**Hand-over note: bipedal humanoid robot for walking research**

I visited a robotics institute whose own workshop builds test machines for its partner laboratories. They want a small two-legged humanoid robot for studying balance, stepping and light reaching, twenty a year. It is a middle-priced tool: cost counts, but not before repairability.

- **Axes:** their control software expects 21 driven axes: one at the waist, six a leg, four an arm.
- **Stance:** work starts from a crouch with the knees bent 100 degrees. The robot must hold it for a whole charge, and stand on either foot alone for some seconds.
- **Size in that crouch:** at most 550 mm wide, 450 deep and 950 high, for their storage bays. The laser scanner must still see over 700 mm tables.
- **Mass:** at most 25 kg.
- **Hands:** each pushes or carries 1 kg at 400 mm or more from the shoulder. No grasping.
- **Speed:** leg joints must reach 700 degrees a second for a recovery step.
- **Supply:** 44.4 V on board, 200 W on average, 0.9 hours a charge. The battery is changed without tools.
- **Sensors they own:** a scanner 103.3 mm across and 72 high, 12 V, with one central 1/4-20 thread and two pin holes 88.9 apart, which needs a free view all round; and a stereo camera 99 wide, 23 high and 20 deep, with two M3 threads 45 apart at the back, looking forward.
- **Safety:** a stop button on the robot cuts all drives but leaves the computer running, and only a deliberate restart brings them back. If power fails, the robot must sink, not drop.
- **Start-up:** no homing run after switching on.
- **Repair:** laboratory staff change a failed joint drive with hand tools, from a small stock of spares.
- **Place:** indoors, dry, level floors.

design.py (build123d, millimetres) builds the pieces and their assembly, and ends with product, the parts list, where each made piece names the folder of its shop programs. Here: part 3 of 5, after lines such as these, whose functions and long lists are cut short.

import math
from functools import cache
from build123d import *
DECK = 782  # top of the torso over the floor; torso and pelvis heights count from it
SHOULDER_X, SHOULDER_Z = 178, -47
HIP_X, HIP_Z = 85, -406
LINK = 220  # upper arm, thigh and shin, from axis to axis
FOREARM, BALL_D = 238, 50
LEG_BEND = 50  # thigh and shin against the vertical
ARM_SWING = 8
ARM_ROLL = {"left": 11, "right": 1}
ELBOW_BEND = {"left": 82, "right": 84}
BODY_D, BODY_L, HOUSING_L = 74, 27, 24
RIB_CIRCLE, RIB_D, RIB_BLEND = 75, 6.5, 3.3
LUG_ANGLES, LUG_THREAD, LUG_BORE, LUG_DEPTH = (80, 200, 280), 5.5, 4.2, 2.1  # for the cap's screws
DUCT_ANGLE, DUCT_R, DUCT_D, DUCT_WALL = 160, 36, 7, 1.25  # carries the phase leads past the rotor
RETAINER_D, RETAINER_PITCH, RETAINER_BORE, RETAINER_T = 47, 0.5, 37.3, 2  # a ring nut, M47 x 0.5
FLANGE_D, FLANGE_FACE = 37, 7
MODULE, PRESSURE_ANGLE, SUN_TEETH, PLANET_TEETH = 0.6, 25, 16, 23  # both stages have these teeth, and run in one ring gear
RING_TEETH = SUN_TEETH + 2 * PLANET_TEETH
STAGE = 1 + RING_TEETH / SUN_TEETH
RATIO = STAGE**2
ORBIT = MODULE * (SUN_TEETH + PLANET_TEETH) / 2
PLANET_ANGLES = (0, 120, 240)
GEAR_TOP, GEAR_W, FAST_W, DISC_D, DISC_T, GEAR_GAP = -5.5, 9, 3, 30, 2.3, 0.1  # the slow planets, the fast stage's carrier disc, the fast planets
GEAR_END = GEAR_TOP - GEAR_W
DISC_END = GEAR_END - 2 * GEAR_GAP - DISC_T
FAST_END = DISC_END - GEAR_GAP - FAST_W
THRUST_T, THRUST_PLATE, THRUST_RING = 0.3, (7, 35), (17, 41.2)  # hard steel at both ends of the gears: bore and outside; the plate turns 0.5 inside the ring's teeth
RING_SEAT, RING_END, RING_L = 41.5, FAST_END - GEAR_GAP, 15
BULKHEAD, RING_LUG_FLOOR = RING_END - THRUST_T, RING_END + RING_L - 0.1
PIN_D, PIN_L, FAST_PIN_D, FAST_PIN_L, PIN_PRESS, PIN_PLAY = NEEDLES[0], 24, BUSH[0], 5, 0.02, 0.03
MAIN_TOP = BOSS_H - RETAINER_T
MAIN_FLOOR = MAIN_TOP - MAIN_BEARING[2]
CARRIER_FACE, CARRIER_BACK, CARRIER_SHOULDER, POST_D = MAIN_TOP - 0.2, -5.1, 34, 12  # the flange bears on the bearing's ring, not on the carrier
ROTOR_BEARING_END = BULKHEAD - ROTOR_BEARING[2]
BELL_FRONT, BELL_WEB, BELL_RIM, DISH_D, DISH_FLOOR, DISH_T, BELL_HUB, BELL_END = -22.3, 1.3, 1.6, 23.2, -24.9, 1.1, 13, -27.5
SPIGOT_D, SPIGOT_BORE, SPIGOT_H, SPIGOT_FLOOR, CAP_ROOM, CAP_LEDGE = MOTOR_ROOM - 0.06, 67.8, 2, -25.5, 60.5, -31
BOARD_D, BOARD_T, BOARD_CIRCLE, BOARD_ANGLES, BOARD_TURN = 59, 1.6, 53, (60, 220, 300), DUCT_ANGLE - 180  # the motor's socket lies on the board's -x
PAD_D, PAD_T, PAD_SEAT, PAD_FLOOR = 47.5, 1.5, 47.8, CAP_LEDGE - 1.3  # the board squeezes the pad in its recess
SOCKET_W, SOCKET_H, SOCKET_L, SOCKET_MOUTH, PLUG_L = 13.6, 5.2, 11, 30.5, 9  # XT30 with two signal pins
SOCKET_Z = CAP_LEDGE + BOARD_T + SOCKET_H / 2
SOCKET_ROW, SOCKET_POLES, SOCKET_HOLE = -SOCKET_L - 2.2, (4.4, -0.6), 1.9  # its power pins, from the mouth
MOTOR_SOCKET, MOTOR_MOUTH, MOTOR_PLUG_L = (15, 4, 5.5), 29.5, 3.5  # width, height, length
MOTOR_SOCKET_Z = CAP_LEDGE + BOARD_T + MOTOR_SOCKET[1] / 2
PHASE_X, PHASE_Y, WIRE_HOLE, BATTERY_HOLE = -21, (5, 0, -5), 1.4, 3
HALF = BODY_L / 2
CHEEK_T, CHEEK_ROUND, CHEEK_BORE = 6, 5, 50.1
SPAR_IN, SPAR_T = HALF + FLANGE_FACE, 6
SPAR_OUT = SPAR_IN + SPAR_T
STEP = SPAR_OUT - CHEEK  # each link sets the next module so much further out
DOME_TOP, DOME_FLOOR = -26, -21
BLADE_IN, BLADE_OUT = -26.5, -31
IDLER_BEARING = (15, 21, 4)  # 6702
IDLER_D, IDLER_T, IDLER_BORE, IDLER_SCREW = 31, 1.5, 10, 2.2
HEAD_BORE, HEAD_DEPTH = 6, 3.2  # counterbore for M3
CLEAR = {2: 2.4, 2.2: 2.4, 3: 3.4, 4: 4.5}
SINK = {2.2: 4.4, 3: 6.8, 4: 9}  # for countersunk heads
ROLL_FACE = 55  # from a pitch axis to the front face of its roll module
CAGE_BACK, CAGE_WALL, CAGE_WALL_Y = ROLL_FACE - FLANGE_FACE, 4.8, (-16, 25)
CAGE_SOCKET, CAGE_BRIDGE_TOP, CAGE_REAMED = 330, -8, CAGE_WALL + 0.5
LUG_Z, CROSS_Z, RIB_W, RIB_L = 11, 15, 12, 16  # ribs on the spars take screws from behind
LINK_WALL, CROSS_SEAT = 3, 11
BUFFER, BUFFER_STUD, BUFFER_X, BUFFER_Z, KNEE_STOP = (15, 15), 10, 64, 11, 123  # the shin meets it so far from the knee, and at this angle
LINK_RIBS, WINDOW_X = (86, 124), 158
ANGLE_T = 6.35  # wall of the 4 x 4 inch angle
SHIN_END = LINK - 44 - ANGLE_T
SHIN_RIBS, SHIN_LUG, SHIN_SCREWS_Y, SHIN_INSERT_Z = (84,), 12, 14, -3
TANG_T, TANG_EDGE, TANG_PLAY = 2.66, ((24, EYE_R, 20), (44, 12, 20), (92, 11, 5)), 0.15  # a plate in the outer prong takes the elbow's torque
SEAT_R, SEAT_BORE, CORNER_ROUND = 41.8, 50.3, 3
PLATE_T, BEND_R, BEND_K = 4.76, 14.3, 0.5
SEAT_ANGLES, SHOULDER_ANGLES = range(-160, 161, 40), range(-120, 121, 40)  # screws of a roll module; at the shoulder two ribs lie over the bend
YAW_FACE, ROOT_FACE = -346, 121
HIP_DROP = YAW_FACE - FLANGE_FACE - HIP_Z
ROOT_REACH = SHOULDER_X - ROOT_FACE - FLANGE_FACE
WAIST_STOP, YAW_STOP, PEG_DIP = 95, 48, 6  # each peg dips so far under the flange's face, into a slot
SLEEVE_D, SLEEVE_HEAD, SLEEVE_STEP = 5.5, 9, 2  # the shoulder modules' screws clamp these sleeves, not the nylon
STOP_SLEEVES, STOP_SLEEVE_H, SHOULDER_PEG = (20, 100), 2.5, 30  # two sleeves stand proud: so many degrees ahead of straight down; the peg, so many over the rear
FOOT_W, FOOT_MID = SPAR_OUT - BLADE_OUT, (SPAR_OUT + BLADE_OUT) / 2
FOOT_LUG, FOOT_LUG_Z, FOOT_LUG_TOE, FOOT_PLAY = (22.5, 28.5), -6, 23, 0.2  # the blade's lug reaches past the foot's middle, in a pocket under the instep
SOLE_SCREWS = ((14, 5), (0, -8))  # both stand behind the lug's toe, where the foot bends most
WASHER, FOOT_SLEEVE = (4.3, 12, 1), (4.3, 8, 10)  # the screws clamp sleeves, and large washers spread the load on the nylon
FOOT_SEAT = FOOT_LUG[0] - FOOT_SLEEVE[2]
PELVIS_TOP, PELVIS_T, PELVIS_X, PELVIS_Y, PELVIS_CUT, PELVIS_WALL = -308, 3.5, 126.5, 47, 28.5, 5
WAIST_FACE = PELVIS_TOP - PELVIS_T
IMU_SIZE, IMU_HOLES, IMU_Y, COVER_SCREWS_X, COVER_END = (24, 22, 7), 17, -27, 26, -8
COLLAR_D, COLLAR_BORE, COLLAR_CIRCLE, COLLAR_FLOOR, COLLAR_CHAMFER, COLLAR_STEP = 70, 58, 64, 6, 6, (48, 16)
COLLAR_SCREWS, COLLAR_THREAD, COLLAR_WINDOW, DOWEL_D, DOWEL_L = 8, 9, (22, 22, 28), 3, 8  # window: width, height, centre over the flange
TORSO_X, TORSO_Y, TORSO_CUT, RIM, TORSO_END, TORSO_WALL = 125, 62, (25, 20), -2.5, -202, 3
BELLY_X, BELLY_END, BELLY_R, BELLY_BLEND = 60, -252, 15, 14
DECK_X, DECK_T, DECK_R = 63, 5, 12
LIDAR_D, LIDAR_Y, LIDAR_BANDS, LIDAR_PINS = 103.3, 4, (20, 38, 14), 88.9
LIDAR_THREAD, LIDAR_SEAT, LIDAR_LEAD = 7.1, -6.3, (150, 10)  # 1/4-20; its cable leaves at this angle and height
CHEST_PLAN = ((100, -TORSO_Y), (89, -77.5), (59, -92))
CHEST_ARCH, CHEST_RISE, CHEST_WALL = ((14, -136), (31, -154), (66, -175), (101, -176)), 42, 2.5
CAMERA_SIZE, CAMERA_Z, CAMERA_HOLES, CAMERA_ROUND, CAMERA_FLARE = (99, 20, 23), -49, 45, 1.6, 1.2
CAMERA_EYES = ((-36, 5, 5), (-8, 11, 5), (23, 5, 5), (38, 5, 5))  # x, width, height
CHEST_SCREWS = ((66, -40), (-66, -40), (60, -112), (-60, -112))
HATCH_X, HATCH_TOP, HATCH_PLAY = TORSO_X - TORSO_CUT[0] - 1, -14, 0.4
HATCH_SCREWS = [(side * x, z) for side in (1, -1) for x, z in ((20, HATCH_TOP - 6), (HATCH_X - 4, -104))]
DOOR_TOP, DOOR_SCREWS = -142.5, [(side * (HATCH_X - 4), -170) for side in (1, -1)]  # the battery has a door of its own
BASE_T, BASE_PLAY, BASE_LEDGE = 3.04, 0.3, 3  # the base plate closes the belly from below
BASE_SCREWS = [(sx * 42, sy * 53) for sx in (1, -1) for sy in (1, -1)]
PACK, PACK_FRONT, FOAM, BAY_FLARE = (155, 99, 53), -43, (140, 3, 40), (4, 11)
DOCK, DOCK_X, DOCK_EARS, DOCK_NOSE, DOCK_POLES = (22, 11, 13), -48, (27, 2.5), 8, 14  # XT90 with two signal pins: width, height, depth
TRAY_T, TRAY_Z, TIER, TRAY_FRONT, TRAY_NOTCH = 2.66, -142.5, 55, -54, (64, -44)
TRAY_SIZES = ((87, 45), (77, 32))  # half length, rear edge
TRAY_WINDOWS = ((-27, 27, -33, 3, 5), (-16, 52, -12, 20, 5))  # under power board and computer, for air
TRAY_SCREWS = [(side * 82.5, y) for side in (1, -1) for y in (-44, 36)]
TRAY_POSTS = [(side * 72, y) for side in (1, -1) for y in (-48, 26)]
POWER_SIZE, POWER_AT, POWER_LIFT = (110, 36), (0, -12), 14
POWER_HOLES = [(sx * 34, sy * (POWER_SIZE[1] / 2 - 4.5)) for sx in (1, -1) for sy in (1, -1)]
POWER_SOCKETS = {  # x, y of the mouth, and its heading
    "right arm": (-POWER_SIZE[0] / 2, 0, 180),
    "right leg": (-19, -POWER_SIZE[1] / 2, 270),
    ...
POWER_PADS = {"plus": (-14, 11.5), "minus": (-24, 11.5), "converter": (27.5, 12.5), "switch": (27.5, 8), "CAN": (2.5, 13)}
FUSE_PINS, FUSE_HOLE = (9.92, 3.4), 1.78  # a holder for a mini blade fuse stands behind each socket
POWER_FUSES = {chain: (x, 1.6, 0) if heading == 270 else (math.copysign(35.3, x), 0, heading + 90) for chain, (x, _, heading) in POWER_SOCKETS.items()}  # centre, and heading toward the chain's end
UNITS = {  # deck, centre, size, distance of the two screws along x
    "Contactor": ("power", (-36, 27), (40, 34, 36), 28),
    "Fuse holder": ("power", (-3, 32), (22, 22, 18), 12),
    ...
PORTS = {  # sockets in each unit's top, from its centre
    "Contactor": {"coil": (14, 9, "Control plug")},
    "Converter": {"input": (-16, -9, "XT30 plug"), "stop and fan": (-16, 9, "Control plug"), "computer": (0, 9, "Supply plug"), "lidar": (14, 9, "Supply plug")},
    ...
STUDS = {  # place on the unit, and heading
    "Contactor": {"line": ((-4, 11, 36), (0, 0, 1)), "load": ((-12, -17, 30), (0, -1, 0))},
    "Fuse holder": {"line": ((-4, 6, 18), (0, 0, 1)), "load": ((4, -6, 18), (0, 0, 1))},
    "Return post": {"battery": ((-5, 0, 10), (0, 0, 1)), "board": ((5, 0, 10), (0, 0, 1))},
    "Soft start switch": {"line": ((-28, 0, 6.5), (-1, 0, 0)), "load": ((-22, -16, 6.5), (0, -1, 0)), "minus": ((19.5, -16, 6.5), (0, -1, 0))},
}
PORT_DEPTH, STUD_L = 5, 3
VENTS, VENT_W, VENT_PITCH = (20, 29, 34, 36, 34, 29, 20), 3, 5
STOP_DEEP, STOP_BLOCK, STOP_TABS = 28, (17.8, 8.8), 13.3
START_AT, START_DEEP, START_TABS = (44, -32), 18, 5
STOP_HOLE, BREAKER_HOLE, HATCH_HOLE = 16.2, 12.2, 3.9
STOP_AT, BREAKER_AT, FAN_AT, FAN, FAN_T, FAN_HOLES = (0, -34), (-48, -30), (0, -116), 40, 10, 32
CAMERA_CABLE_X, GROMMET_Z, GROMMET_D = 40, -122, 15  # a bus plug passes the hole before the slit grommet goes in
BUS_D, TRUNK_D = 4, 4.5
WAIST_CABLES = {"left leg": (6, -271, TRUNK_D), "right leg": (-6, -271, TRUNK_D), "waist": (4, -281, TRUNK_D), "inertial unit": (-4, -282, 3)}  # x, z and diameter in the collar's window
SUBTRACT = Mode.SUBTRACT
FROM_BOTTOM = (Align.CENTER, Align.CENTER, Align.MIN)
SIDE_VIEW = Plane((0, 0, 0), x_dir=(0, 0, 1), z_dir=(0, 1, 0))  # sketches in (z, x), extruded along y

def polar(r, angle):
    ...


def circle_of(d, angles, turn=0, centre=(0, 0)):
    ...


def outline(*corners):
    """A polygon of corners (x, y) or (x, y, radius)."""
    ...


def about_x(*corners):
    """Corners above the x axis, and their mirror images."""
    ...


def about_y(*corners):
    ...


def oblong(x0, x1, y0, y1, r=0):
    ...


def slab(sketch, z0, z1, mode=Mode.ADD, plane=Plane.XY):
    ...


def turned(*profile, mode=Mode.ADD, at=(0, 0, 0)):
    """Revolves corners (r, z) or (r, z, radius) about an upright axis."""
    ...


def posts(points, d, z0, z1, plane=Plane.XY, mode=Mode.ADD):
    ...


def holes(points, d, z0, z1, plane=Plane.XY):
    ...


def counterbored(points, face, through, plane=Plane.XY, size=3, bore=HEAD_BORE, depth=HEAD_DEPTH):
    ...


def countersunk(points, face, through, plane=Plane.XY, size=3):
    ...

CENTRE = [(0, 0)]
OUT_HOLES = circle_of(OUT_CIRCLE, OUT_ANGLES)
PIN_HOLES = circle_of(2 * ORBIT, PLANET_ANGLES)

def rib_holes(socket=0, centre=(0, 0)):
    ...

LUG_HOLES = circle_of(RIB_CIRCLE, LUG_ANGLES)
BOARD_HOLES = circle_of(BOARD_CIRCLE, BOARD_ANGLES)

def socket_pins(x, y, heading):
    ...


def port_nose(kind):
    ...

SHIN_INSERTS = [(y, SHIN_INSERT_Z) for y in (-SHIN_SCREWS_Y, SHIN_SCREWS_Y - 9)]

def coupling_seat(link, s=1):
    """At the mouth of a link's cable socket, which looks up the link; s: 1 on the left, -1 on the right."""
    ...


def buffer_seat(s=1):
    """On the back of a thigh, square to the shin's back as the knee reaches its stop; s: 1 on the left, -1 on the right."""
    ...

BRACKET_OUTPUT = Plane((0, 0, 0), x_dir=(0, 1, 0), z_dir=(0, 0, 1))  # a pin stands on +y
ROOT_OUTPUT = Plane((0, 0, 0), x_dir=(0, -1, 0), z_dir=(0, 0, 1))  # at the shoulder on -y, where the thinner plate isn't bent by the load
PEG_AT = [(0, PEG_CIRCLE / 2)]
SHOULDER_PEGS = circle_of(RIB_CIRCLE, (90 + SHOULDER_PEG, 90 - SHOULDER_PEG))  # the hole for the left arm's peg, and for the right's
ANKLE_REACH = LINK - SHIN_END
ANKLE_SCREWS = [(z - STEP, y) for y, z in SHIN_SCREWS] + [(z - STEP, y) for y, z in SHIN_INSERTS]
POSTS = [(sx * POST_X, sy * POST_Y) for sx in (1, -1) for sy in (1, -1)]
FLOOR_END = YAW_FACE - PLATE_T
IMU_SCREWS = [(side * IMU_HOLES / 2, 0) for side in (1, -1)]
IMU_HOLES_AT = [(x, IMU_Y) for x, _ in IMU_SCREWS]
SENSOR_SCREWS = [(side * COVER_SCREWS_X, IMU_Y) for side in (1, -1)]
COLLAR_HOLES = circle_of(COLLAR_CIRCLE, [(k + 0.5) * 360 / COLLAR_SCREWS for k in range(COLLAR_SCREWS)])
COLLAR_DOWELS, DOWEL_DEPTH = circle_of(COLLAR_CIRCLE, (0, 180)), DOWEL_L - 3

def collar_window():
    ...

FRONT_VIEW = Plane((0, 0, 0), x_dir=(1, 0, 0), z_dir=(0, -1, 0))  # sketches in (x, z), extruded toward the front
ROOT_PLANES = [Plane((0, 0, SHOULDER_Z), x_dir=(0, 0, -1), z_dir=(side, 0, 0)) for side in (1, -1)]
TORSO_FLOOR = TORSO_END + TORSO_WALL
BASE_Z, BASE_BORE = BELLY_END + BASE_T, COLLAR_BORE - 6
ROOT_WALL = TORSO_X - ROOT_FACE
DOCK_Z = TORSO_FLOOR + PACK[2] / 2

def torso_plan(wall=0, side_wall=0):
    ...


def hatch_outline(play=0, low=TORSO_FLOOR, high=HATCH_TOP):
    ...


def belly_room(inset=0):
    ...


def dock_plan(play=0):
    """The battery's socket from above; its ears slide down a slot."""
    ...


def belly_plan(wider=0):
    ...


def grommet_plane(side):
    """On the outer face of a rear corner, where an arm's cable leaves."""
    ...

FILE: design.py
def make_torso():
    inside = TORSO_Y - TORSO_WALL
    with BuildPart() as belly:
        slab(belly_plan(), BELLY_END, TORSO_END - BELLY_BLEND)
        fillet(belly.faces().sort_by(Axis.Z)[0].edges(), 2)
        flare = [polar(BELLY_BLEND, a) for a in (0, 20, 40, 60, 80)]
        loft([Pos(0, 0, TORSO_END - BELLY_BLEND + z / math.sin(math.radians(80))) * belly_plan(BELLY_BLEND - x) for x, z in flare], ruled=True)
    with BuildPart() as piece:
        slab(torso_plan(), TORSO_END, RIM)
        add(belly.part)
        slab(torso_plan(TORSO_WALL, ROOT_WALL), TORSO_FLOOR, RIM, SUBTRACT)
        # the belly is open below, and stands on the base plate by a ledge and four bosses
        slab(belly_room(), BASE_Z + BASE_LEDGE, TORSO_FLOOR, SUBTRACT)
        slab(belly_room(BASE_LEDGE), BASE_Z, BASE_Z + BASE_LEDGE, SUBTRACT)
        slab(belly_room(), BELLY_END, BASE_Z, SUBTRACT)
        for x, y in BASE_SCREWS:
            slab(oblong(x - 5.5, x + 5.5, *sorted((y - math.copysign(5.5, y), math.copysign(inside + 1, y)))), BASE_Z, BASE_Z + 12)
        holes(BASE_SCREWS, 5, BASE_Z, BASE_Z + 10)
        # the deck, between the two open shoulders
        with BuildSketch() as deck:
            add(oblong(-DECK_X - DECK_R, DECK_X + DECK_R, -TORSO_Y, TORSO_Y))
            for side in (1, -1):
                add(oblong(side * DECK_X, side * TORSO_X, -inside, inside, DECK_R), mode=SUBTRACT)
        slab(deck.sketch, -DECK_T, RIM)
        slab(outline((-TORSO_Y, RIM), (inside, RIM), (inside, 0), (10 - TORSO_Y, 0)), -DECK_X, DECK_X, plane=Plane.YZ)
        posts([(0, LIDAR_Y)], 24, LIDAR_SEAT, -DECK_T)
        holes([(0, LIDAR_Y)], 6.8, LIDAR_SEAT, 0)
        posts([(side * LIDAR_PINS / 2, LIDAR_Y) for side in (1, -1)], 3.6, 0, 4)
        # shoulder modules
        for plane in ROOT_PLANES:
            holes(CENTRE, SEAT_BORE, ROOT_FACE, TORSO_X, plane)
            holes(rib_holes(), SLEEVE_D + 0.1, ROOT_FACE, TORSO_X, plane)
            holes(rib_holes(), SLEEVE_HEAD + 0.2, ROOT_FACE + SLEEVE_STEP, TORSO_X, plane)
        for side in (1, -1):
            holes(CENTRE, GROMMET_D, -7, 1, grommet_plane(side))
        # camera seat and chest plate screws
        seat = -CHEST_PLAN[-1][1] - CAMERA_SIZE[1]
        eyes = [(side * CAMERA_HOLES / 2, CAMERA_Z) for side in (1, -1)]
        posts(eyes, 14, TORSO_Y, seat, FRONT_VIEW)
        counterbored(eyes, inside, seat, FRONT_VIEW, depth=seat - inside - 7)
        holes([(CAMERA_CABLE_X, CAMERA_Z)], 14, inside, TORSO_Y, FRONT_VIEW)
        holes(CHEST_SCREWS, CLEAR[3], inside, TORSO_Y, FRONT_VIEW)
        # the back is open under the rail that carries the deck; its cover and the battery's door bear on a lip and on six bosses
        slab(hatch_outline(), -TORSO_Y, -inside, SUBTRACT, FRONT_VIEW)
        slab(oblong(-DECK_X, DECK_X, inside - 3, inside), HATCH_TOP - 4, -DECK_T)
        for x, z in HATCH_SCREWS + DOOR_SCREWS:
            if abs(x) < DECK_X:
                slab(oblong(x - 5, x + 5, inside - 8, inside), z - 5, -DECK_T)
            else:
                side = math.copysign(1, x)
                slab(outline((x - side * 5, inside), (side * (HATCH_X + 2.5), inside), (side * (HATCH_X + 12), inside - 8), (x - side * 5, inside - 8)), z - 5.5, z + 5)
        holes(HATCH_SCREWS + DOOR_SCREWS, 4, -inside, 6 - inside, FRONT_VIEW)
        # battery bay, and the walls that carry the trays
        for side in (1, -1):
            x0 = PACK[0] / 2 + 0.5
            front, rear = TRAY_SCREWS[0][1], TRAY_SCREWS[1][1]
            wall = outline((-inside, TORSO_FLOOR), (rear + 3, TORSO_FLOOR), (rear + 3, TRAY_Z), (rear - 8, TRAY_Z), (rear - 8, TORSO_FLOOR + 22, 8), (front + 8, TORSO_FLOOR + 22, 8), (front + 8, TRAY_Z), (-inside, TRAY_Z))
            slab(wall, *sorted((side * x0, side * (x0 + 2.5))), plane=Plane.YZ)
            wider, longer = BAY_FLARE  # the walls flare, and lead the pack in
            slab(outline(*[(side * (x0 + x), rear + 3 + y) for x, y in ((0, 0), (2.5, 0), (wider + 2.5, longer), (wider, longer))]), TORSO_FLOOR, TORSO_FLOOR + PACK[2] - 6)
            slab(oblong(side * BELLY_X, side * (BELLY_X + 2.5), -inside, PACK_FRONT), TORSO_FLOOR, TORSO_FLOOR + 40)
        block = DOCK_EARS[0] / 2 + 2.5
        slab(oblong(DOCK_X - block, DOCK_X + block, -inside, PACK_FRONT), DOCK_Z - DOCK[1] / 2 - 3, DOCK_Z + DOCK[1] / 2)
        slab(dock_plan(0.1), DOCK_Z - DOCK[1] / 2, TRAY_Z, SUBTRACT)
        posts(TRAY_SCREWS, 8, TORSO_FLOOR, TRAY_Z)
        holes(TRAY_SCREWS, 4, TRAY_Z - 6, TRAY_Z)
    return piece.part


def sleeve_profile(proud=0):
    """z = 0 on the module's face; proud: how far it stands out of the wall, as a stop."""
    bore, sink, top = CLEAR[3] / 2, SINK[3] / 2, ROOT_WALL + proud
    mouth = [(sink, top)] * bool(proud)
    return [(bore, 0), (SLEEVE_D / 2 - 0.3, 0), (SLEEVE_D / 2, 0.3), (SLEEVE_D / 2, SLEEVE_STEP), (SLEEVE_HEAD / 2, SLEEVE_STEP), (SLEEVE_HEAD / 2, top), *mouth, (sink, ROOT_WALL), (bore, ROOT_WALL - sink + bore)]


def make_shoulder_sleeve():
    with BuildPart() as piece:
        turned(*sleeve_profile())
    return piece.part


def make_stop_sleeve():
    with BuildPart() as piece:
        turned(*sleeve_profile(STOP_SLEEVE_H))
    return piece.part


def chest_block(wall=0):
    """The faceted plate; with wall, the room behind it."""
    (x0, y0), (x1, y1), (x2, y2) = CHEST_PLAN
    proud, back = y0 - y2, y0 + bool(wall)
    arch = [(x, z + 2 * wall) for x, z in CHEST_ARCH]
    with BuildPart() as piece:
        slab(outline(*about_y((x2 - wall / 3, y2 + wall), (x1 - 0.8 * wall, y1 + 0.8 * wall), (x0 - 1.25 * wall, y0), *([(x0 - 1.25 * wall, back)] if wall else []))), CHEST_ARCH[-1][1] - 5, RIM)
        slab(outline((y0 + 2, RIM + 2 - 1.4 * wall), (y2 - 2, RIM - proud - 2 - 1.4 * wall), (y2 - 2, RIM + 2)), -x0, x0, SUBTRACT, Plane.YZ)
        under = outline(*about_y((arch[-1][0], -280), arch[3], (*arch[2], 40), (*arch[1], 60), (*arch[0], 6)))
        extrude(FRONT_VIEW.offset(-y0 - proud / 10) * Pos(0, -CHEST_RISE / 10) * under, amount=1.2 * math.hypot(proud, CHEST_RISE), dir=(0, -proud, CHEST_RISE), mode=SUBTRACT)
    return piece.part


def camera_outline(grow=0):
    with BuildSketch() as sketch:
        with Locations((0, CAMERA_Z)):
            SlotOverall(CAMERA_SIZE[0] + 2 * grow, CAMERA_SIZE[2] + 2 * grow)
    return sketch.sketch


def make_chest_plate():
    with BuildPart() as bosses:
        posts(CHEST_SCREWS, 9, TORSO_Y, 100, FRONT_VIEW)
        add(chest_block(CHEST_WALL / 2), mode=Mode.INTERSECT)
    with BuildPart() as piece:
        add(chest_block())
        add(chest_block(CHEST_WALL), mode=SUBTRACT)
        add(bosses.part)
        holes(CHEST_SCREWS, 4, TORSO_Y, TORSO_Y + 9, FRONT_VIEW)
        slab(camera_outline(0.8), 80, 100, SUBTRACT, FRONT_VIEW)
        chamfer(piece.faces().sort_by(Axis.Y)[0].inner_wires()[0].edges(), CAMERA_FLARE)
    return piece.part


FAN_SCREWS = [(FAN_AT[0] + sx * FAN_HOLES / 2, FAN_AT[1] + sz * FAN_HOLES / 2) for sx in (1, -1) for sz in (1, -1)]


def vent_slots():
    with BuildSketch() as sketch:
        for k, length in enumerate(VENTS):
            with Locations((FAN_AT[0], FAN_AT[1] + VENT_PITCH * (k - len(VENTS) // 2))):
                SlotOverall(length, VENT_W)
    return sketch.sketch


COVER_HOLES = [(HATCH_SCREWS, HATCH_HOLE), (FAN_SCREWS, CLEAR[3]), ([STOP_AT], STOP_HOLE), ([BREAKER_AT, START_AT], BREAKER_HOLE)]


def cover_outline():
    return hatch_outline(HATCH_PLAY, low=DOOR_TOP - HATCH_PLAY / 2)


def door_outline():
    return hatch_outline(HATCH_PLAY, high=DOOR_TOP + HATCH_PLAY / 2)


def make_back_cover():
    inside, outside = TORSO_WALL - TORSO_Y, -TORSO_Y
    with BuildPart() as piece:
        slab(cover_outline(), outside, inside, plane=FRONT_VIEW)
        for points, d in COVER_HOLES:
            holes(points, d, outside, inside, FRONT_VIEW)
        slab(vent_slots(), outside, inside, SUBTRACT, FRONT_VIEW)
    return piece.part


def make_battery_door():
    inside, outside = TORSO_WALL - TORSO_Y, -TORSO_Y
    with BuildPart() as piece:
        slab(door_outline(), outside, inside, plane=FRONT_VIEW)
        holes(DOOR_SCREWS, HATCH_HOLE, outside, inside, FRONT_VIEW)
    return piece.part


def make_base_plate():
    with BuildPart() as piece:
        slab(belly_room(BASE_PLAY), 0, BASE_T)
        holes(CENTRE, BASE_BORE, 0, BASE_T)
        holes(COLLAR_HOLES, CLEAR[3], 0, BASE_T)
        holes(COLLAR_DOWELS, DOWEL_D + PIN_PLAY, 0, BASE_T)
        holes(BASE_SCREWS, CLEAR[4], 0, BASE_T)
        countersunk(unit_screws("belly"), 0, BASE_T)
    return piece.part


def unit_screws(deck):
    return [(x + side * apart / 2, y) for own, (x, y), _, apart in UNITS.values() if own == deck for side in (1, -1)]


POWER_POSTS = [(POWER_AT[0] + x, POWER_AT[1] + y) for x, y in POWER_HOLES]


def tray_holes(tier):
    """The plain ones, and those countersunk from below and from above."""
    return (TRAY_POSTS, unit_screws("computer"), unit_screws("hanging")) if tier else (TRAY_SCREWS, unit_screws("power") + TRAY_POSTS + POWER_POSTS, [])


def tray_outline(tier):
    """The lower tray is notched for the cables that go down to the waist."""
    (x, rear), (notch_x, notch_y) = TRAY_SIZES[tier], TRAY_NOTCH
    notch = [] if tier else [(notch_x, notch_y, 4), (notch_x, TRAY_FRONT, 4)]
    return outline(*about_y(*notch, (x, TRAY_FRONT, 4), (x, rear, 4)))


def tray(tier):
    plain, below, above = tray_holes(tier)
    with BuildPart() as piece:
        slab(tray_outline(tier), 0, TRAY_T)
        slab(oblong(*TRAY_WINDOWS[tier]), 0, TRAY_T, SUBTRACT)
        holes(plain, CLEAR[3], 0, TRAY_T)
        countersunk(below, 0, TRAY_T)
        if above:
            countersunk(above, TRAY_T, 0)
    return piece.part


def make_power_tray():
    return tray(0)


def make_computer_tray():
    return tray(1)


def fuse_pins(x, y, heading):
    (length, width), (c, s) = FUSE_PINS, polar(0.5, heading)
    return [(x + along * c - across * s, y + along * s + across * c) for along in (-length, length) for across in (width, -width)]

def make_power_board():
    with BuildPart() as piece:
        slab(oblong(-POWER_SIZE[0] / 2, POWER_SIZE[0] / 2, -POWER_SIZE[1] / 2, POWER_SIZE[1] / 2), 0, BOARD_T)
        holes(POWER_HOLES, 3.2, 0, BOARD_T)
        holes([pin for socket in POWER_SOCKETS.values() for pin in socket_pins(*socket)], SOCKET_HOLE, 0, BOARD_T)
        holes([POWER_PADS["plus"], POWER_PADS["minus"]], BATTERY_HOLE, 0, BOARD_T)
        holes([POWER_PADS["converter"], POWER_PADS["switch"]], WIRE_HOLE, 0, BOARD_T)
        holes([pin for fuse in POWER_FUSES.values() for pin in fuse_pins(*fuse)], FUSE_HOLE, 0, BOARD_T)
    return piece.part


# ---------------------------------------------------------------- bought units
def make_lidar(band):
    """0: base, 1: window, 2: cap."""
    z0 = sum(LIDAR_BANDS[:band])
    with BuildPart() as piece:
        posts(CENTRE, LIDAR_D, z0, z0 + LIDAR_BANDS[band])
        if band == 0:
            holes(CENTRE, 6.35, 0, LIDAR_THREAD)
            holes([(side * LIDAR_PINS / 2, 0) for side in (1, -1)], 4, 0, 5.6)
        if band == 2:
            fillet(piece.faces().sort_by(Axis.Z)[-1].edges(), 2)
    return piece.part


CAMERA_FRONT = -CHEST_PLAN[-1][1]
CAMERA_BACK = CAMERA_FRONT - CAMERA_SIZE[1]


def camera_eyes():
    with BuildSketch() as sketch:
        for x, w, h in CAMERA_EYES:
            with Locations((x, CAMERA_Z)):
                RectangleRounded(w, h, h / 2 - 0.2)
    return sketch.sketch


def make_camera_body():
    with BuildPart() as piece:
        slab(camera_outline(), CAMERA_BACK, CAMERA_FRONT, plane=FRONT_VIEW)
        fillet(piece.faces().sort_by(Axis.Y)[0].edges(), CAMERA_ROUND)
        slab(camera_outline(-2), CAMERA_FRONT - 1.5, CAMERA_FRONT, SUBTRACT, FRONT_VIEW)
        slab(camera_eyes(), CAMERA_FRONT - 1.5, CAMERA_FRONT - 0.3, plane=FRONT_VIEW)
        holes([(side * CAMERA_HOLES / 2, CAMERA_Z) for side in (1, -1)], 3, CAMERA_BACK, CAMERA_BACK + 4, FRONT_VIEW)
    return piece.part


def make_camera_window():
    with BuildPart() as piece:
        slab(camera_outline(-2), CAMERA_FRONT - 1.5, CAMERA_FRONT - 0.3, plane=FRONT_VIEW)
        slab(camera_eyes(), CAMERA_FRONT - 1.5, CAMERA_FRONT, SUBTRACT, FRONT_VIEW)
    return piece.part


def dock_nose():
    """In (x, z); two cut corners key it."""
    w, h = DOCK[0] / 2 - 1, DOCK[1] / 2 - 1
    return Pos(DOCK_X, DOCK_Z) * outline(*about_x((-w, h), (w - 2.5, h), (w, h - 2.5)))


def make_battery_pack():
    """Its plug looks forward, and a finger grip is sunk in its back."""
    back, top = PACK_FRONT + PACK[1], TORSO_FLOOR + PACK[2]
    with BuildPart() as piece:
        slab(oblong(-PACK[0] / 2, PACK[0] / 2, PACK_FRONT, back, 3), TORSO_FLOOR, top)
        slab(dock_nose(), -PACK_FRONT, DOCK_NOSE - PACK_FRONT, plane=FRONT_VIEW)
        slab(outline((back, DOCK_Z - 8), (back, DOCK_Z + 6), (back - 3, DOCK_Z + 6), (back - 3, DOCK_Z + 14), (back - 14, DOCK_Z + 14), (back - 14, DOCK_Z - 8)), -30, 30, SUBTRACT, Plane.YZ)
    return piece.part


def make_battery_socket():
    with BuildPart() as piece:
        slab(dock_plan(), DOCK_Z - DOCK[1] / 2, DOCK_Z + DOCK[1] / 2)
        slab(dock_nose(), -PACK_FRONT, DOCK_NOSE + 0.5 - PACK_FRONT, SUBTRACT, FRONT_VIEW)
    return piece.part


def make_unit(name):
    """A boxed unit, with two threads in its base, keyed sockets in its top, and studs for heavy leads."""
    _, _, (length, width, height), apart = UNITS[name]
    with BuildPart() as piece:
        slab(oblong(-length / 2, length / 2, -width / 2, width / 2, 3), 0, height)
        holes([(side * apart / 2, 0) for side in (1, -1)], 3, 0, 7)
        for x, y, kind in PORTS.get(name, {}).values():
            slab(Pos(x, y) * port_nose(kind), height - PORT_DEPTH, height, SUBTRACT)
        for at, heading in STUDS.get(name, {}).values():
            posts(CENTRE, 6, 0, STUD_L, Plane(at, z_dir=heading))
        if name == "Computer":
            with Locations((8, 0, height)):
                with GridLocations(5, 1, 15, 1):
                    Box(2.5, width, 12, mode=SUBTRACT)
    return piece.part


def make_battery_foam():
    with BuildPart() as piece:
        Box(*FOAM)
    return piece.part


def make_grommet():
    """z = 0 on the wall's outer face."""
    with BuildPart() as piece:
        neck = GROMMET_D / 2
        turned((BUS_D / 2, 1.5), (neck + 1.5, 1.5), (neck + 1.5, 0), (neck, 0), (neck, -4), (neck + 0.7, -4), (neck - 0.5, -6), (BUS_D / 2, -6))
    return piece.part


def make_waist_grommet():
    inside, outside = COLLAR_BORE / 2 - 2, COLLAR_D / 2
    with BuildPart() as piece:
        slab(collar_window(), inside, outside, plane=SIDE_VIEW)
        for x, z, d in WAIST_CABLES.values():
            holes([(z - WAIST_FACE - FLANGE_FACE, x)], d, inside, outside, SIDE_VIEW)
    return piece.part


def make_inertial_unit():
    with BuildPart() as piece:
        Box(*IMU_SIZE, align=FROM_BOTTOM)
        counterbored(IMU_SCREWS, 0, IMU_SIZE[2], size=2, bore=4.4, depth=IMU_SIZE[2] - 2)
    return piece.part


def make_standoff(length):
    with BuildPart() as piece:
        with BuildSketch():
            RegularPolygon(2.75, 6, major_radius=False)
        extrude(amount=length)
        holes(CENTRE, 3, 0, min(length, 10))
        holes(CENTRE, 3, max(length - 10, 0), length)
    return piece.part


def make_nut(d, across, height):
    with BuildPart() as piece:
        with BuildSketch():
            RegularPolygon(across / 2, 6, major_radius=False)
        extrude(amount=height)
        holes(CENTRE, d, 0, height)
    return piece.part


def make_stop_button():
    """z = 0 on the panel's outer face."""
    with BuildPart() as piece:
        turned((0, -9.5), (8, -9.5), (8, 0), (10, 0), (10, 5, 1.2), (6.5, 5), (6.5, 13), (15, 13, 1.5), (15, 27, 7), (0, 27))
    return piece.part


def make_stop_button_nut():
    with BuildPart() as piece:
        posts(CENTRE, 20, 0, 4)
        holes(circle_of(20, range(0, 360, 30)), 2, 0, 4)
        holes(CENTRE, 16, 0, 4)
    return piece.part


def make_stop_contacts():
    """A coupling on the button's end, and two blocks with their solder tabs."""
    length, width = STOP_BLOCK
    with BuildPart() as piece:
        slab(oblong(-10, 10, -10, 10, 2), -15.5, -9.5)
        slab(oblong(-length / 2, length / 2, -width, width), -STOP_DEEP, -15.5)
        with Locations((0, 0, -STOP_DEEP - 3)):
            with GridLocations(STOP_TABS, width, 2, 2):
                Box(0.5, 2.8, 6)
    return piece.part


def make_start_button():
    """z = 0 on the panel's outer face."""
    with BuildPart() as piece:
        turned((0, -START_DEEP), (5, -START_DEEP), (5, -12), (6, -12), (6, 0), (7, 0), (7, 0.7), (6.2, 1.5), (4.5, 1.5), (4.5, 1.8), (0, 1.8))
        with Locations((0, 0, -START_DEEP - 2.5)):
            with GridLocations(START_TABS, 1, 2, 1):
                Box(0.5, 2.2, 5)
    return piece.part


def make_thumb_screw():
    with BuildPart() as piece:
        turned((0, -8), (1.5, -8), (1.5, 0), (3, 0), (3, 5), (6, 5), (6, 7.5), (0, 7.5))
        holes(circle_of(12, range(0, 360, 15)), 0.6, 5, 7.5)
    return piece.part


def make_buffer_plate():
    """z = 0 on its seat."""
    with BuildPart() as piece:
        turned((0, -BUFFER_STUD), (2, -BUFFER_STUD), (2, 0), (BUFFER[0] / 2, 0), (BUFFER[0] / 2, 1.5), (0, 1.5))
    return piece.part


def make_buffer_rubber():
    with BuildPart() as piece:
        turned((0, 1.5), (BUFFER[0] / 2, 1.5), (BUFFER[0] / 2 - 1, BUFFER[1], 1.5), (0, BUFFER[1]))
    return piece.part


def make_main_breaker():
    """z = 0 on the panel's inner face."""
    with BuildPart() as piece:
        slab(oblong(-20, 20, -9.5, 9.5, 1), -42, 0)
        turned((0, 0), (6, 0), (6, 9), (2, 9), (3, 22), (0, 22))
    return piece.part


def make_fan():
    with BuildPart() as piece:
        slab(oblong(-FAN / 2, FAN / 2, -FAN / 2, FAN / 2, 3), 0, FAN_T)
        holes(CENTRE, 37.4, 0, FAN_T)
        posts(CENTRE, 20, 0, 9)
        with Locations((0, 0, 4.5)):
            with PolarLocations(14.3, 7):
                Box(10.5, 9, 0.8, rotation=(35, 0, 0))
        holes([(x - FAN_AT[0], z - FAN_AT[1]) for x, z in FAN_SCREWS], 3.5, 0, FAN_T)
    return piece.part


# ---------------------------------------------------------------- where everything stands
# Screws in metal are set with medium threadlocker, which no join lists
places, bodies, joints, couples, drives, joins, cables, order, tools = {}, {"pelvis": []}, [], [], [], [], [], [], []
cases, links, outlets, couplings, inlets = {}, {}, {}, {}, {}  # frames that the cables start from; each module's socket
X, Y, Z = (1, 0, 0), (0, 1, 0), (0, 0, 1)
SIDES = (("left", 1), ("right", -1))
MOTOR_TORQUE, EFFICIENCY = {"leg": 0.95, "arm": 0.65}, 0.92  # N m, lasting; the two stages together
PEAK, KNEE_PEAK, SPEED = 30, 40, 840  # N m and degrees a second at a joint; the driver limits the peak
BUS_AMPS = {"hip yaw": 1.7, "hip roll": 2.2, "hip pitch": 2.2, "knee": 3.8, "ankle roll": 1.7, "ankle pitch": 1.7, "arm": 2.6}  # each driver's limit; it holds the peak torque at a standstill
RANGES = {  # the controller's limits, for a left limb that hangs straight; backward, arm swing, hip pitch and ankle pitch end where a link nears its bracket
    "waist": (-90, 90), "shoulder pitch": (-120, 120), "shoulder roll": (-10, 110), "arm swing": (-90, 30), "elbow": (-130, 0),
    "hip yaw": (-45, 45), "hip roll": (-20, 45), "hip pitch": (-87, 32), "knee": (-5, 120), "ankle roll": (-37, 37), "ankle pitch": (-70, 38),
}


def span_of(joint, s=1, posed=0):
    """A joint's range from its angle as drawn; s: 1 on the left, -1 on the right."""
    return [s * (end - posed) for end in RANGES[joint]]


def frame(x, z, at=(0, 0, 0)):
    return Plane(at, x_dir=x, z_dir=z).location


def point(place, x=0, y=0, z=0):
    return [round(v, 3) for v in (place * Pos(x, y, z)).position]


def way(place, x, y, z):
    return [round(v, 5) for v in (place * Pos(x, y, z)).position - place.position]


def new(name, place, body):
    """Sets a copy down and returns its name."""
    places.setdefault(name, []).append(place)
    copy = f"{name}-{len(places[name])}"
    bodies.setdefault(body, []).append(copy)
    return copy


def put(steps, copies, place, *moves):
    """One step of the assembly; the moves lead from the copies' place outward, in the frame given."""
    copies = [copies] if isinstance(copies, str) else copies
    if len(moves) == 1:
        length = Vector(moves[0]).length
        steps.append({"put": copies, "from": way(place, *Vector(moves[0]) / length), "travel": length})
    else:
        steps.append({"put": copies, "path": [way(place, *move) for move in moves]} if moves else {"put": copies})


def aside(steps, name, own_steps):
    steps.append({"group": name, "steps": own_steps})
    return "@" + name


def screws(steps, name, place, points, z, body, side=1, travel=40):
    """Screws whose heads bear at z of the frame, and come from that side of it."""
    flip = Rot(0, 0, 0) if side > 0 else Rot(180, 0, 0)
    copies = [new(name, place * Pos(x, y, z) * flip, body) for x, y in points]
    put(steps, copies, place, (0, 0, side * travel))
    return copies


def planet_stage(steps, name, case, angle, z, pieces, ring, carrier, joint):
    """Three planets, each with its bearing, on a carrier that stands at this angle; returns the first."""
    planets, groups = [], []
    for k, a in enumerate(PLANET_ANGLES, 1):
        body, own = f"{name} {k}", []
        at = case * Pos(*polar(ORBIT, angle + a), z) * Rot(0, 0, (angle + a) * (1 - RING_TEETH / PLANET_TEETH))
        planet, bearing = (new(piece, at, body) for piece in pieces)
        put(own, planet, case)
        put(own, bearing, case, (0, 0, 15))
        put(steps, aside(steps, body, own), case, (0, 0, 45))
        joins.append([bearing, planet, "press"])
        joints.append({"name": body, "type": "hinge", "on": carrier, "moves": body, "at": point(at), "axis": way(case, *Z)})
        couples.append({"follows": body, "drive": joint, "ratio": -RING_TEETH / PLANET_TEETH, "between": [planet, ring], "planet": True})
        planets.append(planet)
    return planets[0]


def module(steps, name, case, output, fixed, moving, span):
    """Builds a joint module aside. case: its frame; output: a frame on its axis whose x points to a planet pin."""
    angle = math.degrees(math.atan2(*[Vector(way(output, *X)).dot(Vector(way(case, *v))) for v in (Y, X)]))
    carrier_at, disc_at, rotor_at = (case * Rot(0, 0, angle * ratio) for ratio in (1, STAGE, RATIO))
    rotor, middle, own = name + " rotor", name + " disc", []
    front, back = (0, 0, 45), (0, 0, -45)
    motor = "leg" if name.split(" ", 1)[-1] in BUS_AMPS else "arm"
    stator_piece, rotor_piece = {"leg": ("Motor stator", "Motor rotor"), "arm": ("Short motor stator", "Short motor rotor")}[motor]
    hinge = {"type": "hinge", "on": fixed, "at": point(case), "axis": way(case, *Z)}
    joints.extend([{"name": name, "moves": moving, **hinge, "range": sorted(span)}, {"name": middle, "moves": middle, **hinge}, {"name": rotor, "moves": rotor, **hinge}])

    housing = new("Module housing", case, fixed)
    put(own, housing, case)
    rear_at = case * Pos(0, 0, ROTOR_BEARING_END)
    rear = [new("Rotor bearing outer ring", rear_at, fixed), new("Rotor bearing inner ring", rear_at, rotor)]
    put(own, rear, case, front)
    put(own, new("Thrust ring", case * Pos(0, 0, BULKHEAD), fixed), case, front)
    ring = new("Ring gear", case * Pos(0, 0, RING_END), fixed)
    put(own, ring, case, front)

    # the guard goes in behind the stator's lead; the rotor is pressed together on the bench, and slips into its bearing with retaining compound
    stator = new(stator_piece, case, fixed)
    put(own, stator, case, back)
    guard = new("Lead guard", case * Rot(0, 0, DUCT_ANGLE), fixed)
    put(own, guard, case, back)
    inner = []
    bell, sun, magnets = new("Rotor bell", rotor_at, rotor), new("Sun shaft", rotor_at, rotor), new(rotor_piece, rotor_at, rotor)
    sensed = new("Encoder magnet", rotor_at * Pos(0, 0, BELL_END), rotor)
    put(inner, bell, case)
    put(inner, [sun, magnets], case, front)
    put(inner, sensed, case, back)
    put(own, aside(own, name + " bell", inner), case, back)

    fast = planet_stage(own, name + " fast planet", case, angle * STAGE, FAST_END, ("Fast planet", "Planet bush"), ring, middle, middle)
    inner = []
    disc, slow_sun = (new(piece, disc_at * Pos(0, 0, DISC_END), middle) for piece in ("Carrier disc", "Slow sun"))
    fast_pins = [new("Fast planet pin", disc_at * Pos(x, y, DISC_END + DISC_T - GEAR_GAP - FAST_PIN_L), middle) for x, y in PIN_HOLES]
    put(inner, disc, case)
    put(inner, [slow_sun, *fast_pins], case, back)
    put(own, aside(own, middle, inner), case, front)
    slow = planet_stage(own, name + " planet", case, angle, GEAR_END, ("Planet gear", "Planet needle bearing"), ring, moving, name)

    inner = []
    carrier = new("Planet carrier", carrier_at, moving)
    put(inner, carrier, case)
    pins = [new("Planet pin", carrier_at * Pos(x, y, GEAR_END), moving) for x, y in PIN_HOLES]
    put(inner, pins, case, back)
    nose_at, main_at = case * Pos(0, 0, CARRIER_BACK), case * Pos(0, 0, MAIN_FLOOR)
    nose = [new("Sun bearing outer ring", nose_at, moving), new("Sun bearing inner ring", nose_at, rotor)]
    put(inner, nose, case, back)
    put(inner, new("Thrust plate", carrier_at * Pos(0, 0, CARRIER_BACK - THRUST_T), moving), case, back)
    main = [new("Crossed roller outer ring", main_at, fixed), new("Crossed roller inner ring", main_at, moving)]
    put(inner, main, case, front)
    flange = new("Output flange", carrier_at, moving)
    put(inner, flange, case, front)
    put(own, aside(own, name + " carrier", inner), case, front)
    inner = []
    put(inner, new("Bearing retainer", case * Pos(0, 0, MAIN_TOP), fixed), case)
    put(inner, new("Output seal", case * Pos(0, 0, MAIN_TOP + RETAINER_T / 2), fixed), case, front)
    put(own, aside(own, name + " retainer", inner), case, front)

    inner, board_at = [], case * Pos(0, 0, CAP_LEDGE) * Rot(0, 0, BOARD_TURN)
    mouths = [case * Pos(SOCKET_MOUTH, 0, SOCKET_Z), case * Rot(0, 0, DUCT_ANGLE) * Pos(MOTOR_MOUTH, 0, MOTOR_SOCKET_Z)]
    cap = new("Module cap", case, fixed)
    put(inner, cap, case)
    put(inner, new("Thermal pad", case * Pos(0, 0, PAD_FLOOR), fixed), case, front)
    board = new("Driver board", board_at, fixed)
    sockets = [new(piece, mouth, fixed) for piece, mouth in zip(("Bus socket", "Motor socket"), mouths)]
    put(inner, board, case, front)
    put(inner, sockets, case, front)
    screws(inner, "Screw M2x4", board_at, BOARD_HOLES, BOARD_T, fixed)
    put(own, aside(own, name + " cap", inner), case, back)
    screws(own, "Screw M2x5", case, LUG_HOLES, LUG_DEPTH - BODY_L, fixed, -1)
    plug = new("Motor plug", mouths[1], fixed)  # from outside, into the closed module
    put(own, plug, mouths[1], (30, 0, 0))

    joins.extend([[plug, sockets[1], "press"], *[[socket, board, "solder"] for socket in sockets]])
    joins.extend([[ring, housing, "glue"], [rear[0], housing, "press"], [stator, housing, "glue"], [guard, housing, "glue"],
                  [rear[1], bell, "glue"], [nose[1], sun, "glue"], [bell, sun, "press"], [magnets, bell, "press"], [sensed, bell, "glue"],
                  [slow_sun, disc, "glue"], *[[pin, disc, "press"] for pin in fast_pins],
                  [nose[0], carrier, "press"], [main[1], carrier, "press"], [flange, carrier, "press"], *[[pin, carrier, "press"] for pin in pins]])
    couples.append({"follows": middle, "drive": name, "ratio": STAGE, "between": [slow_sun, slow], "planet": True})
    couples.append({"follows": rotor, "drive": middle, "ratio": STAGE, "between": [sun, fast], "planet": True})
    rated = round(MOTOR_TORQUE[motor] * RATIO * EFFICIENCY, 1)
    drives.append({"joint": name, "by": [stator, magnets], "rated": rated, "peak": KNEE_PEAK if name.endswith("knee") else PEAK, "speed": SPEED, "brake": False})
    cases[name], inlets[name] = case, (mouths[0], sockets[0], cap, fixed)
    return aside(steps, name + " module", own)


def plug_in(steps, name, *further):
    """The loom's plug, into a module that is in its place. further: the rest of its way, where the module lies inside a shell."""
    mouth, socket, cap, body = inlets[name]
    plug, tie = new("Bus plug", mouth, body), new("Cable tie", cases[name], body)
    put(steps, plug, mouth, (30, 0, 0), *further)
    steps.append({"put": [tie], "in_place": "tied"})
    joins.extend([[plug, socket, "press"], [tie, cap, "tie"]])


def couple(steps, link, at, s, shell, body):
    """Two lengths of the loom are plugged together, and tied into a link's cradle."""
    mouth, own = at * coupling_seat(link, s).location, []
    socket, plug, tie = (new(piece, mouth, body) for piece in ("Cable socket", "Bus plug", "Cradle tie"))
    put(own, socket, mouth)
    put(own, plug, mouth, (12, 0, 0))
    put(steps, aside(steps, body + " coupling", own), mouth, (0, 0, 35))
    steps.append({"put": [tie], "in_place": "tied"})
    joins.extend([[plug, socket, "press"], [tie, shell, "tie"], [tie, socket, "tie"]])
    couplings[body] = mouth


def stop_peg(steps, kind, host, at, body):
    """Pressed into a collar or bracket, from the side that faces its module."""
    peg = new(f"{kind.capitalize()} stop peg", at, body)
    put(steps, peg, at, (0, 0, -20))
    joins.append([peg, host, "press"])


def seated(centre, socket):
    """A module's frame between two cheeks."""
    return centre * Pos(0, 0, HALF) * Rot(0, 0, socket)


def idler_bearing(steps, centre, cheek, fixed, moving):
    at = centre * Pos(0, 0, DOME_FLOOR - IDLER_BEARING[2])
    rings = [new("Idler bearing outer ring", at, fixed), new("Idler bearing inner ring", at, moving)]
    put(steps, rings, centre, (0, 0, 60))
    joins.append([rings[0], cheek, "glue"])


def idler_hub(steps, link, body):
    put(steps, new("Idler hub", link * Pos(0, 0, BLADE_OUT), body), link, (0, 0, -30))
    screws(steps, "Idler screw", link, OUT_HOLES, BLADE_OUT - IDLER_T, body, -1)


def front_screws(steps, case, body):
    screws(steps, "Screw M3x10", case, rib_holes(), CHEEK_T - HEAD_DEPTH, body)


def rear_screws(steps, case, body):
    screws(steps, "Screw M3x12", case, rib_holes(), HEAD_DEPTH - CHEEK_T - BODY_L, body, -1)


def output_screws(steps, link, body):
    screws(steps, "Screw M3x10", link, OUT_HOLES, SPAR_OUT - HEAD_DEPTH, body)


def spar(steps, name, link, s, ribs, body):
    put(steps, new(name, link, body), link, (0, 0, 40))
    output_screws(steps, link, body)
    if ribs:
        screws(steps, "Screw M4x16", link * SIDE_VIEW.location, [(CROSS_Z, x) for x in ribs], s * CROSS_SEAT, body, s)


def roll_joint(steps, name, hand, s, cage, bracket_t, fixed, moving, span, seat, socket, angles=SEAT_ANGLES):
    """A roll module on its bracket, and the cage on its output. socket: its turn from the line that leaves the bracket's corner."""
    case = seat * Rot(0, 0, socket)
    output = cage * frame(Z, (-1, 0, 0), (ROLL_FACE, 0, 0))
    put(steps, module(steps, name, case, output, fixed, moving, span), case, (0, 0, -40))
    screws(steps, "Countersunk screw M3x12", seat, circle_of(RIB_CIRCLE, angles), bracket_t, fixed)
    put(steps, new(f"{hand} cage", cage, moving), cage, (-120, 0, 0))
    screws(steps, "Button screw M3x12", output, OUT_HOLES, FLANGE_FACE + CAGE_WALL, moving, travel=100)


def caged_module(steps, name, hand, s, cage, link, fixed, moving, span):
    """A pitch module with its cover and idler bearing; returns its frame."""
    case = seated(cage, s * CAGE_SOCKET)
    cover = new(f"{hand} cage cover", cage, fixed)
    put(steps, cover, cage)
    idler_bearing(steps, cage, cover, fixed, moving)
    put(steps, module(steps, name, case, link, fixed, moving, span), cage, (0, 0, 60))
    rear_screws(steps, case, fixed)
    plug_in(steps, name)
    return case


def long_link(steps, piece, name, link, next_link, body, moving, span):
    """Upper arm or thigh, with the module at its far end; returns that module's frame."""
    centre = link * Pos(LINK, 0, STEP)
    case, own = seated(centre, 180), []
    shell = new(piece, link, body)
    put(own, shell, link)
    idler_bearing(own, centre, shell, body, moving)
    plugged_module = [{"put": [module(own, name, case, next_link, body, moving, span)]}]
    plug_in(plugged_module, name)
    put(own, aside(own, name + " with its lead", plugged_module), centre, (0, 0, 60))
    rear_screws(own, case, body)
    put(steps, aside(steps, body + " shell", own), link, (110, 0, 0))
    idler_hub(steps, link, body)
    return case


PIN_TOP = GEAR_END + PIN_L
INTO_CAGE = ((0, 0, -PIN_TOP - 0.3), (-420, 0, 0))


def bracket_seat(bracket, reach):
    return bracket * frame(Z, (0, -1, 0), (0, ROLL_FACE, reach))


def root_at(s):
    return Pos(s * ROOT_FACE, 0, DECK) * ROOT_PLANES[s < 0].location


def arm(side, s):
    hand, steps = side.capitalize(), order
    shoulder, cage_body, upper, fore = (f"{side} {part}" for part in ("shoulder", "shoulder cage", "upper arm", "forearm"))
    root = root_at(s)
    bracket = frame((0, 0, -s), (s, 0, 0), (s * (ROOT_FACE + FLANGE_FACE), 0, DECK + SHOULDER_Z))
    put(steps, module(steps, f"{side} shoulder pitch", root, bracket * ROOT_OUTPUT.location, "torso", shoulder, span_of("shoulder pitch")), root, INTO_CAGE[0], (-110, 0, 0))
    screws(steps, "Countersunk screw M3x12", root, rib_holes(), ROOT_WALL, "torso")
    own, plate = [], new("Shoulder bracket", bracket, shoulder)
    put(own, plate, bracket)
    stop_peg(own, "shoulder", plate, bracket * Pos(*SHOULDER_PEGS[s < 0], -STOP_SLEEVE_H), shoulder)
    put(steps, aside(steps, shoulder + " bracket", own), bracket, (0, 0, 40))
    screws(steps, "Countersunk screw M3x12", bracket * ROOT_OUTPUT.location, OUT_HOLES, PLATE_T, shoulder)

    cage = Pos(s * SHOULDER_X, 0, DECK + SHOULDER_Z) * Rot(0, -s * ARM_ROLL[side], 0) * frame(Y, (s, 0, 0))
    roll_joint(steps, f"{side} shoulder roll", hand, s, cage, PLATE_T, shoulder, cage_body, span_of("shoulder roll", s, ARM_ROLL[side]), bracket_seat(bracket, ROOT_REACH), -100 * s, SHOULDER_ANGLES)
    link = cage * Rot(0, 0, -s * (90 + ARM_SWING))
    forearm = link * Pos(LINK, 0, STEP) * Rot(0, 0, -s * ELBOW_BEND[side])
    own = []
    swing = caged_module(own, f"{side} arm swing", hand, s, cage, link, cage_body, upper, span_of("arm swing", s, -ARM_SWING))
    elbow = long_link(own, f"{hand} upper arm", f"{side} elbow", link, forearm, upper, fore, span_of("elbow", s, -ELBOW_BEND[side]))
    put(steps, aside(steps, f"{side} arm", own), cage, *INTO_CAGE)
    front_screws(steps, swing, cage_body)
    plug_in(steps, f"{side} shoulder roll")
    plug_in(steps, f"{side} shoulder pitch", (0, 0, -50), (0, s * 130, 0))  # through the open back
    couple(steps, "upper arm", link, s, f"{hand} upper arm-1", upper)
    spar(steps, "Upper arm spar", link, s, LINK_RIBS, upper)
    front_screws(steps, elbow, upper)
    fork = new("Forearm", forearm, fore)
    put(steps, new("Forearm tang", forearm, fore), forearm, (0, 0, 20))
    put(steps, fork, forearm, (120, 0, 0))
    idler_hub(steps, forearm, fore)
    screws(steps, "Screw M3x10", forearm, OUT_HOLES, SPAR_IN + TANG_T, fore)
    ball = new("Hand ball", forearm * frame(Y, X, (FOREARM, 0, STEP)), fore)
    put(steps, ball, forearm, (40, 0, 0))
    joins.append([ball, fork, "glue"])
    tools.append({"on": ball, "at": point(forearm, FOREARM, 0, STEP), "payload_kg": 1})
    links.update({shoulder: Pos(s * SHOULDER_X, 0, DECK + SHOULDER_Z) * frame(Y, (s, 0, 0)), cage_body: cage, upper: link})


def leg(side, s):
    hand, steps = side.capitalize(), order
    hip, hip_cage, thigh, shin, ankle, foot = (f"{side} {part}" for part in ("hip", "hip cage", "thigh", "shin", "ankle cage", "foot"))
    bracket = hip_bracket_at(s)
    own, angle = [], new("Hip bracket", bracket, hip)
    put(own, angle, bracket)
    stop_peg(own, "hip", angle, bracket * Pos(*PEG_AT[0], -PEG_DIP), hip)
    put(steps, aside(steps, hip + " bracket", own), bracket, (0, 0, 40))
    screws(steps, "Countersunk screw M3x16", bracket * BRACKET_OUTPUT.location, OUT_HOLES, ANGLE_T, hip)
    cage = Pos(s * HIP_X, 0, DECK + HIP_Z) * frame(Y, (s, 0, 0))
    roll_joint(steps, f"{side} hip roll", hand, s, cage, ANGLE_T, hip, hip_cage, span_of("hip roll", s), bracket_seat(bracket, HIP_DROP), -100 * s)

    thigh_at = cage * Rot(0, 0, -s * (90 + LEG_BEND))
    shin_at = thigh_at * Pos(LINK, 0, STEP) * Rot(0, 0, 2 * s * LEG_BEND)
    own = []
    pitch = caged_module(own, f"{side} hip pitch", hand, s, cage, thigh_at, hip_cage, thigh, span_of("hip pitch", s, -LEG_BEND))
    knee = long_link(own, f"{hand} thigh", f"{side} knee", thigh_at, shin_at, thigh, shin, span_of("knee", s, 2 * LEG_BEND))
    seat = thigh_at * buffer_seat(s).location
    inserts(own, "Insert M4", seat, CENTRE, f"{hand} thigh-1", thigh)
    put(own, [new(name, seat, thigh) for name in ("Knee buffer plate", "Knee buffer")], seat, (0, 0, 12))
    shell = new(f"{hand} shin", shin_at, shin)
    put(own, shell, shin_at, (90, 0, 0))
    shin_end = shin_at * Plane.YZ.offset(SHIN_END).location
    inserts(own, "Insert M4", shin_end, [(s * y, z) for y, z in SHIN_INSERTS], shell, shin)
    idler_hub(own, shin_at, shin)
    put(steps, aside(steps, f"{side} leg", own), cage, *INTO_CAGE)
    front_screws(steps, pitch, hip_cage)
    plug_in(steps, f"{side} hip roll")
    plug_in(steps, f"{side} hip yaw")
    couple(steps, "thigh", thigh_at, s, f"{hand} thigh-1", thigh)
    spar(steps, "Thigh spar", thigh_at, s, LINK_RIBS, thigh)
    front_screws(steps, knee, thigh)
    spar(steps, "Shin spar", shin_at, s, SHIN_RIBS, shin)

    bracket = shin_at * frame((0, 0, -s), X, (SHIN_END, 0, STEP))
    put(steps, new(f"{hand} ankle bracket", bracket, shin), bracket, (0, 0, 30))
    screws(steps, "Countersunk screw M4x16", bracket, [(-s * x, y) for x, y in ANKLE_SCREWS], ANGLE_T, shin)
    ankle_at = shin_at * Pos(LINK, 0, STEP) * Rot(0, 0, s * 90)
    roll_joint(steps, f"{side} ankle roll", hand, s, ankle_at, ANGLE_T, shin, ankle, span_of("ankle roll"), bracket_seat(bracket, ANKLE_REACH), -100 * s)
    foot_link = ankle_at * Rot(0, 0, -s * (90 + LEG_BEND))
    floor = Pos(s * (HIP_X + 2 * STEP + FOOT_MID), 0, 0)
    own = []
    pitch = caged_module(own, f"{side} ankle pitch", hand, s, ankle_at, foot_link, ankle, foot, span_of("ankle pitch", s, -LEG_BEND))
    sole = new(f"{hand} foot", floor, foot)
    put(own, sole, floor, (0, 0, -90))
    pads = [new(name, floor, foot) for name in ("Left toe pad", "Right toe pad", "Heel pad")]
    put(own, pads, floor, (0, 0, -30))
    joins.extend([pad, sole, "glue"] for pad in pads)
    idler_hub(own, foot_link, foot)
    put(steps, aside(steps, f"{side} foot and ankle", own), ankle_at, INTO_CAGE[0], (-200, 0, 0))
    front_screws(steps, pitch, ankle)
    plug_in(steps, f"{side} ankle roll")
    couple(steps, "shin", shin_at, s, shell, shin)
    spar(steps, f"{hand} foot blade", foot_link, s, (), foot)
    under = [(s * x, y) for x, y in SOLE_SCREWS]
    screws(steps, "Foot sleeve", floor, under, FOOT_LUG[0], foot, -1)
    screws(steps, "Large washer", floor, under, FOOT_SEAT, foot, -1)
    screws(steps, "Screw M4x16", floor, under, FOOT_SEAT - WASHER[2], foot, -1)
    links.update({hip: cage, hip_cage: cage, thigh: thigh_at, shin: shin_at, ankle: ankle_at})


def hip_bracket_at(s):
    return frame((-1, 0, 0), (0, 0, -1), (s * HIP_X, 0, DECK + YAW_FACE - FLANGE_FACE))

def pelvis():
    steps, top = order, Pos(0, 0, DECK)
    put(steps, new("Pelvis", top, "pelvis"), top)
    waist = top * frame(Y, Z, (0, 0, WAIST_FACE))
    put(steps, module(steps, "waist", waist, waist, "pelvis", "torso", span_of("waist")), waist, (0, 0, -70))
    screws(steps, "Countersunk screw M3x10", waist, rib_holes(), PELVIS_T, "pelvis")
    yaws = []
    for side, s in SIDES:
        case = top * frame(Y, (0, 0, -1), (s * HIP_X, 0, YAW_FACE))
        put(steps, new("Yaw spacer", case, "pelvis"), case, (0, 0, 70))
        put(steps, module(steps, f"{side} hip yaw", case, case, "pelvis", f"{side} hip", span_of("hip yaw")), case, (0, 0, 70))
        screws(steps, "Countersunk screw M3x20", case, rib_holes(), YAW_FACE - PELVIS_TOP, "pelvis", -1)
        yaws.append(case)
    put(steps, new("Pelvis floor", top, "pelvis"), top, (0, 0, -40))
    screws(steps, "Countersunk screw M4x12", top, POSTS, FLOOR_END, "pelvis", -1)
    for case in yaws:
        screws(steps, "Countersunk screw M3x12", case, rib_holes(), PLATE_T, "pelvis")
    put(steps, new("Inertial unit", top * Pos(0, IMU_Y, FLOOR_END - IMU_SIZE[2]), "pelvis"), top, (0, 0, -30))
    screws(steps, "Screw M2x5", top, IMU_HOLES_AT, FLOOR_END - 2, "pelvis", -1)
    put(steps, new("Sensor cover", top, "pelvis"), top, (0, 0, -30))
    screws(steps, "Screw M3x8", top, SENSOR_SCREWS, FLOOR_END - 4, "pelvis", -1)
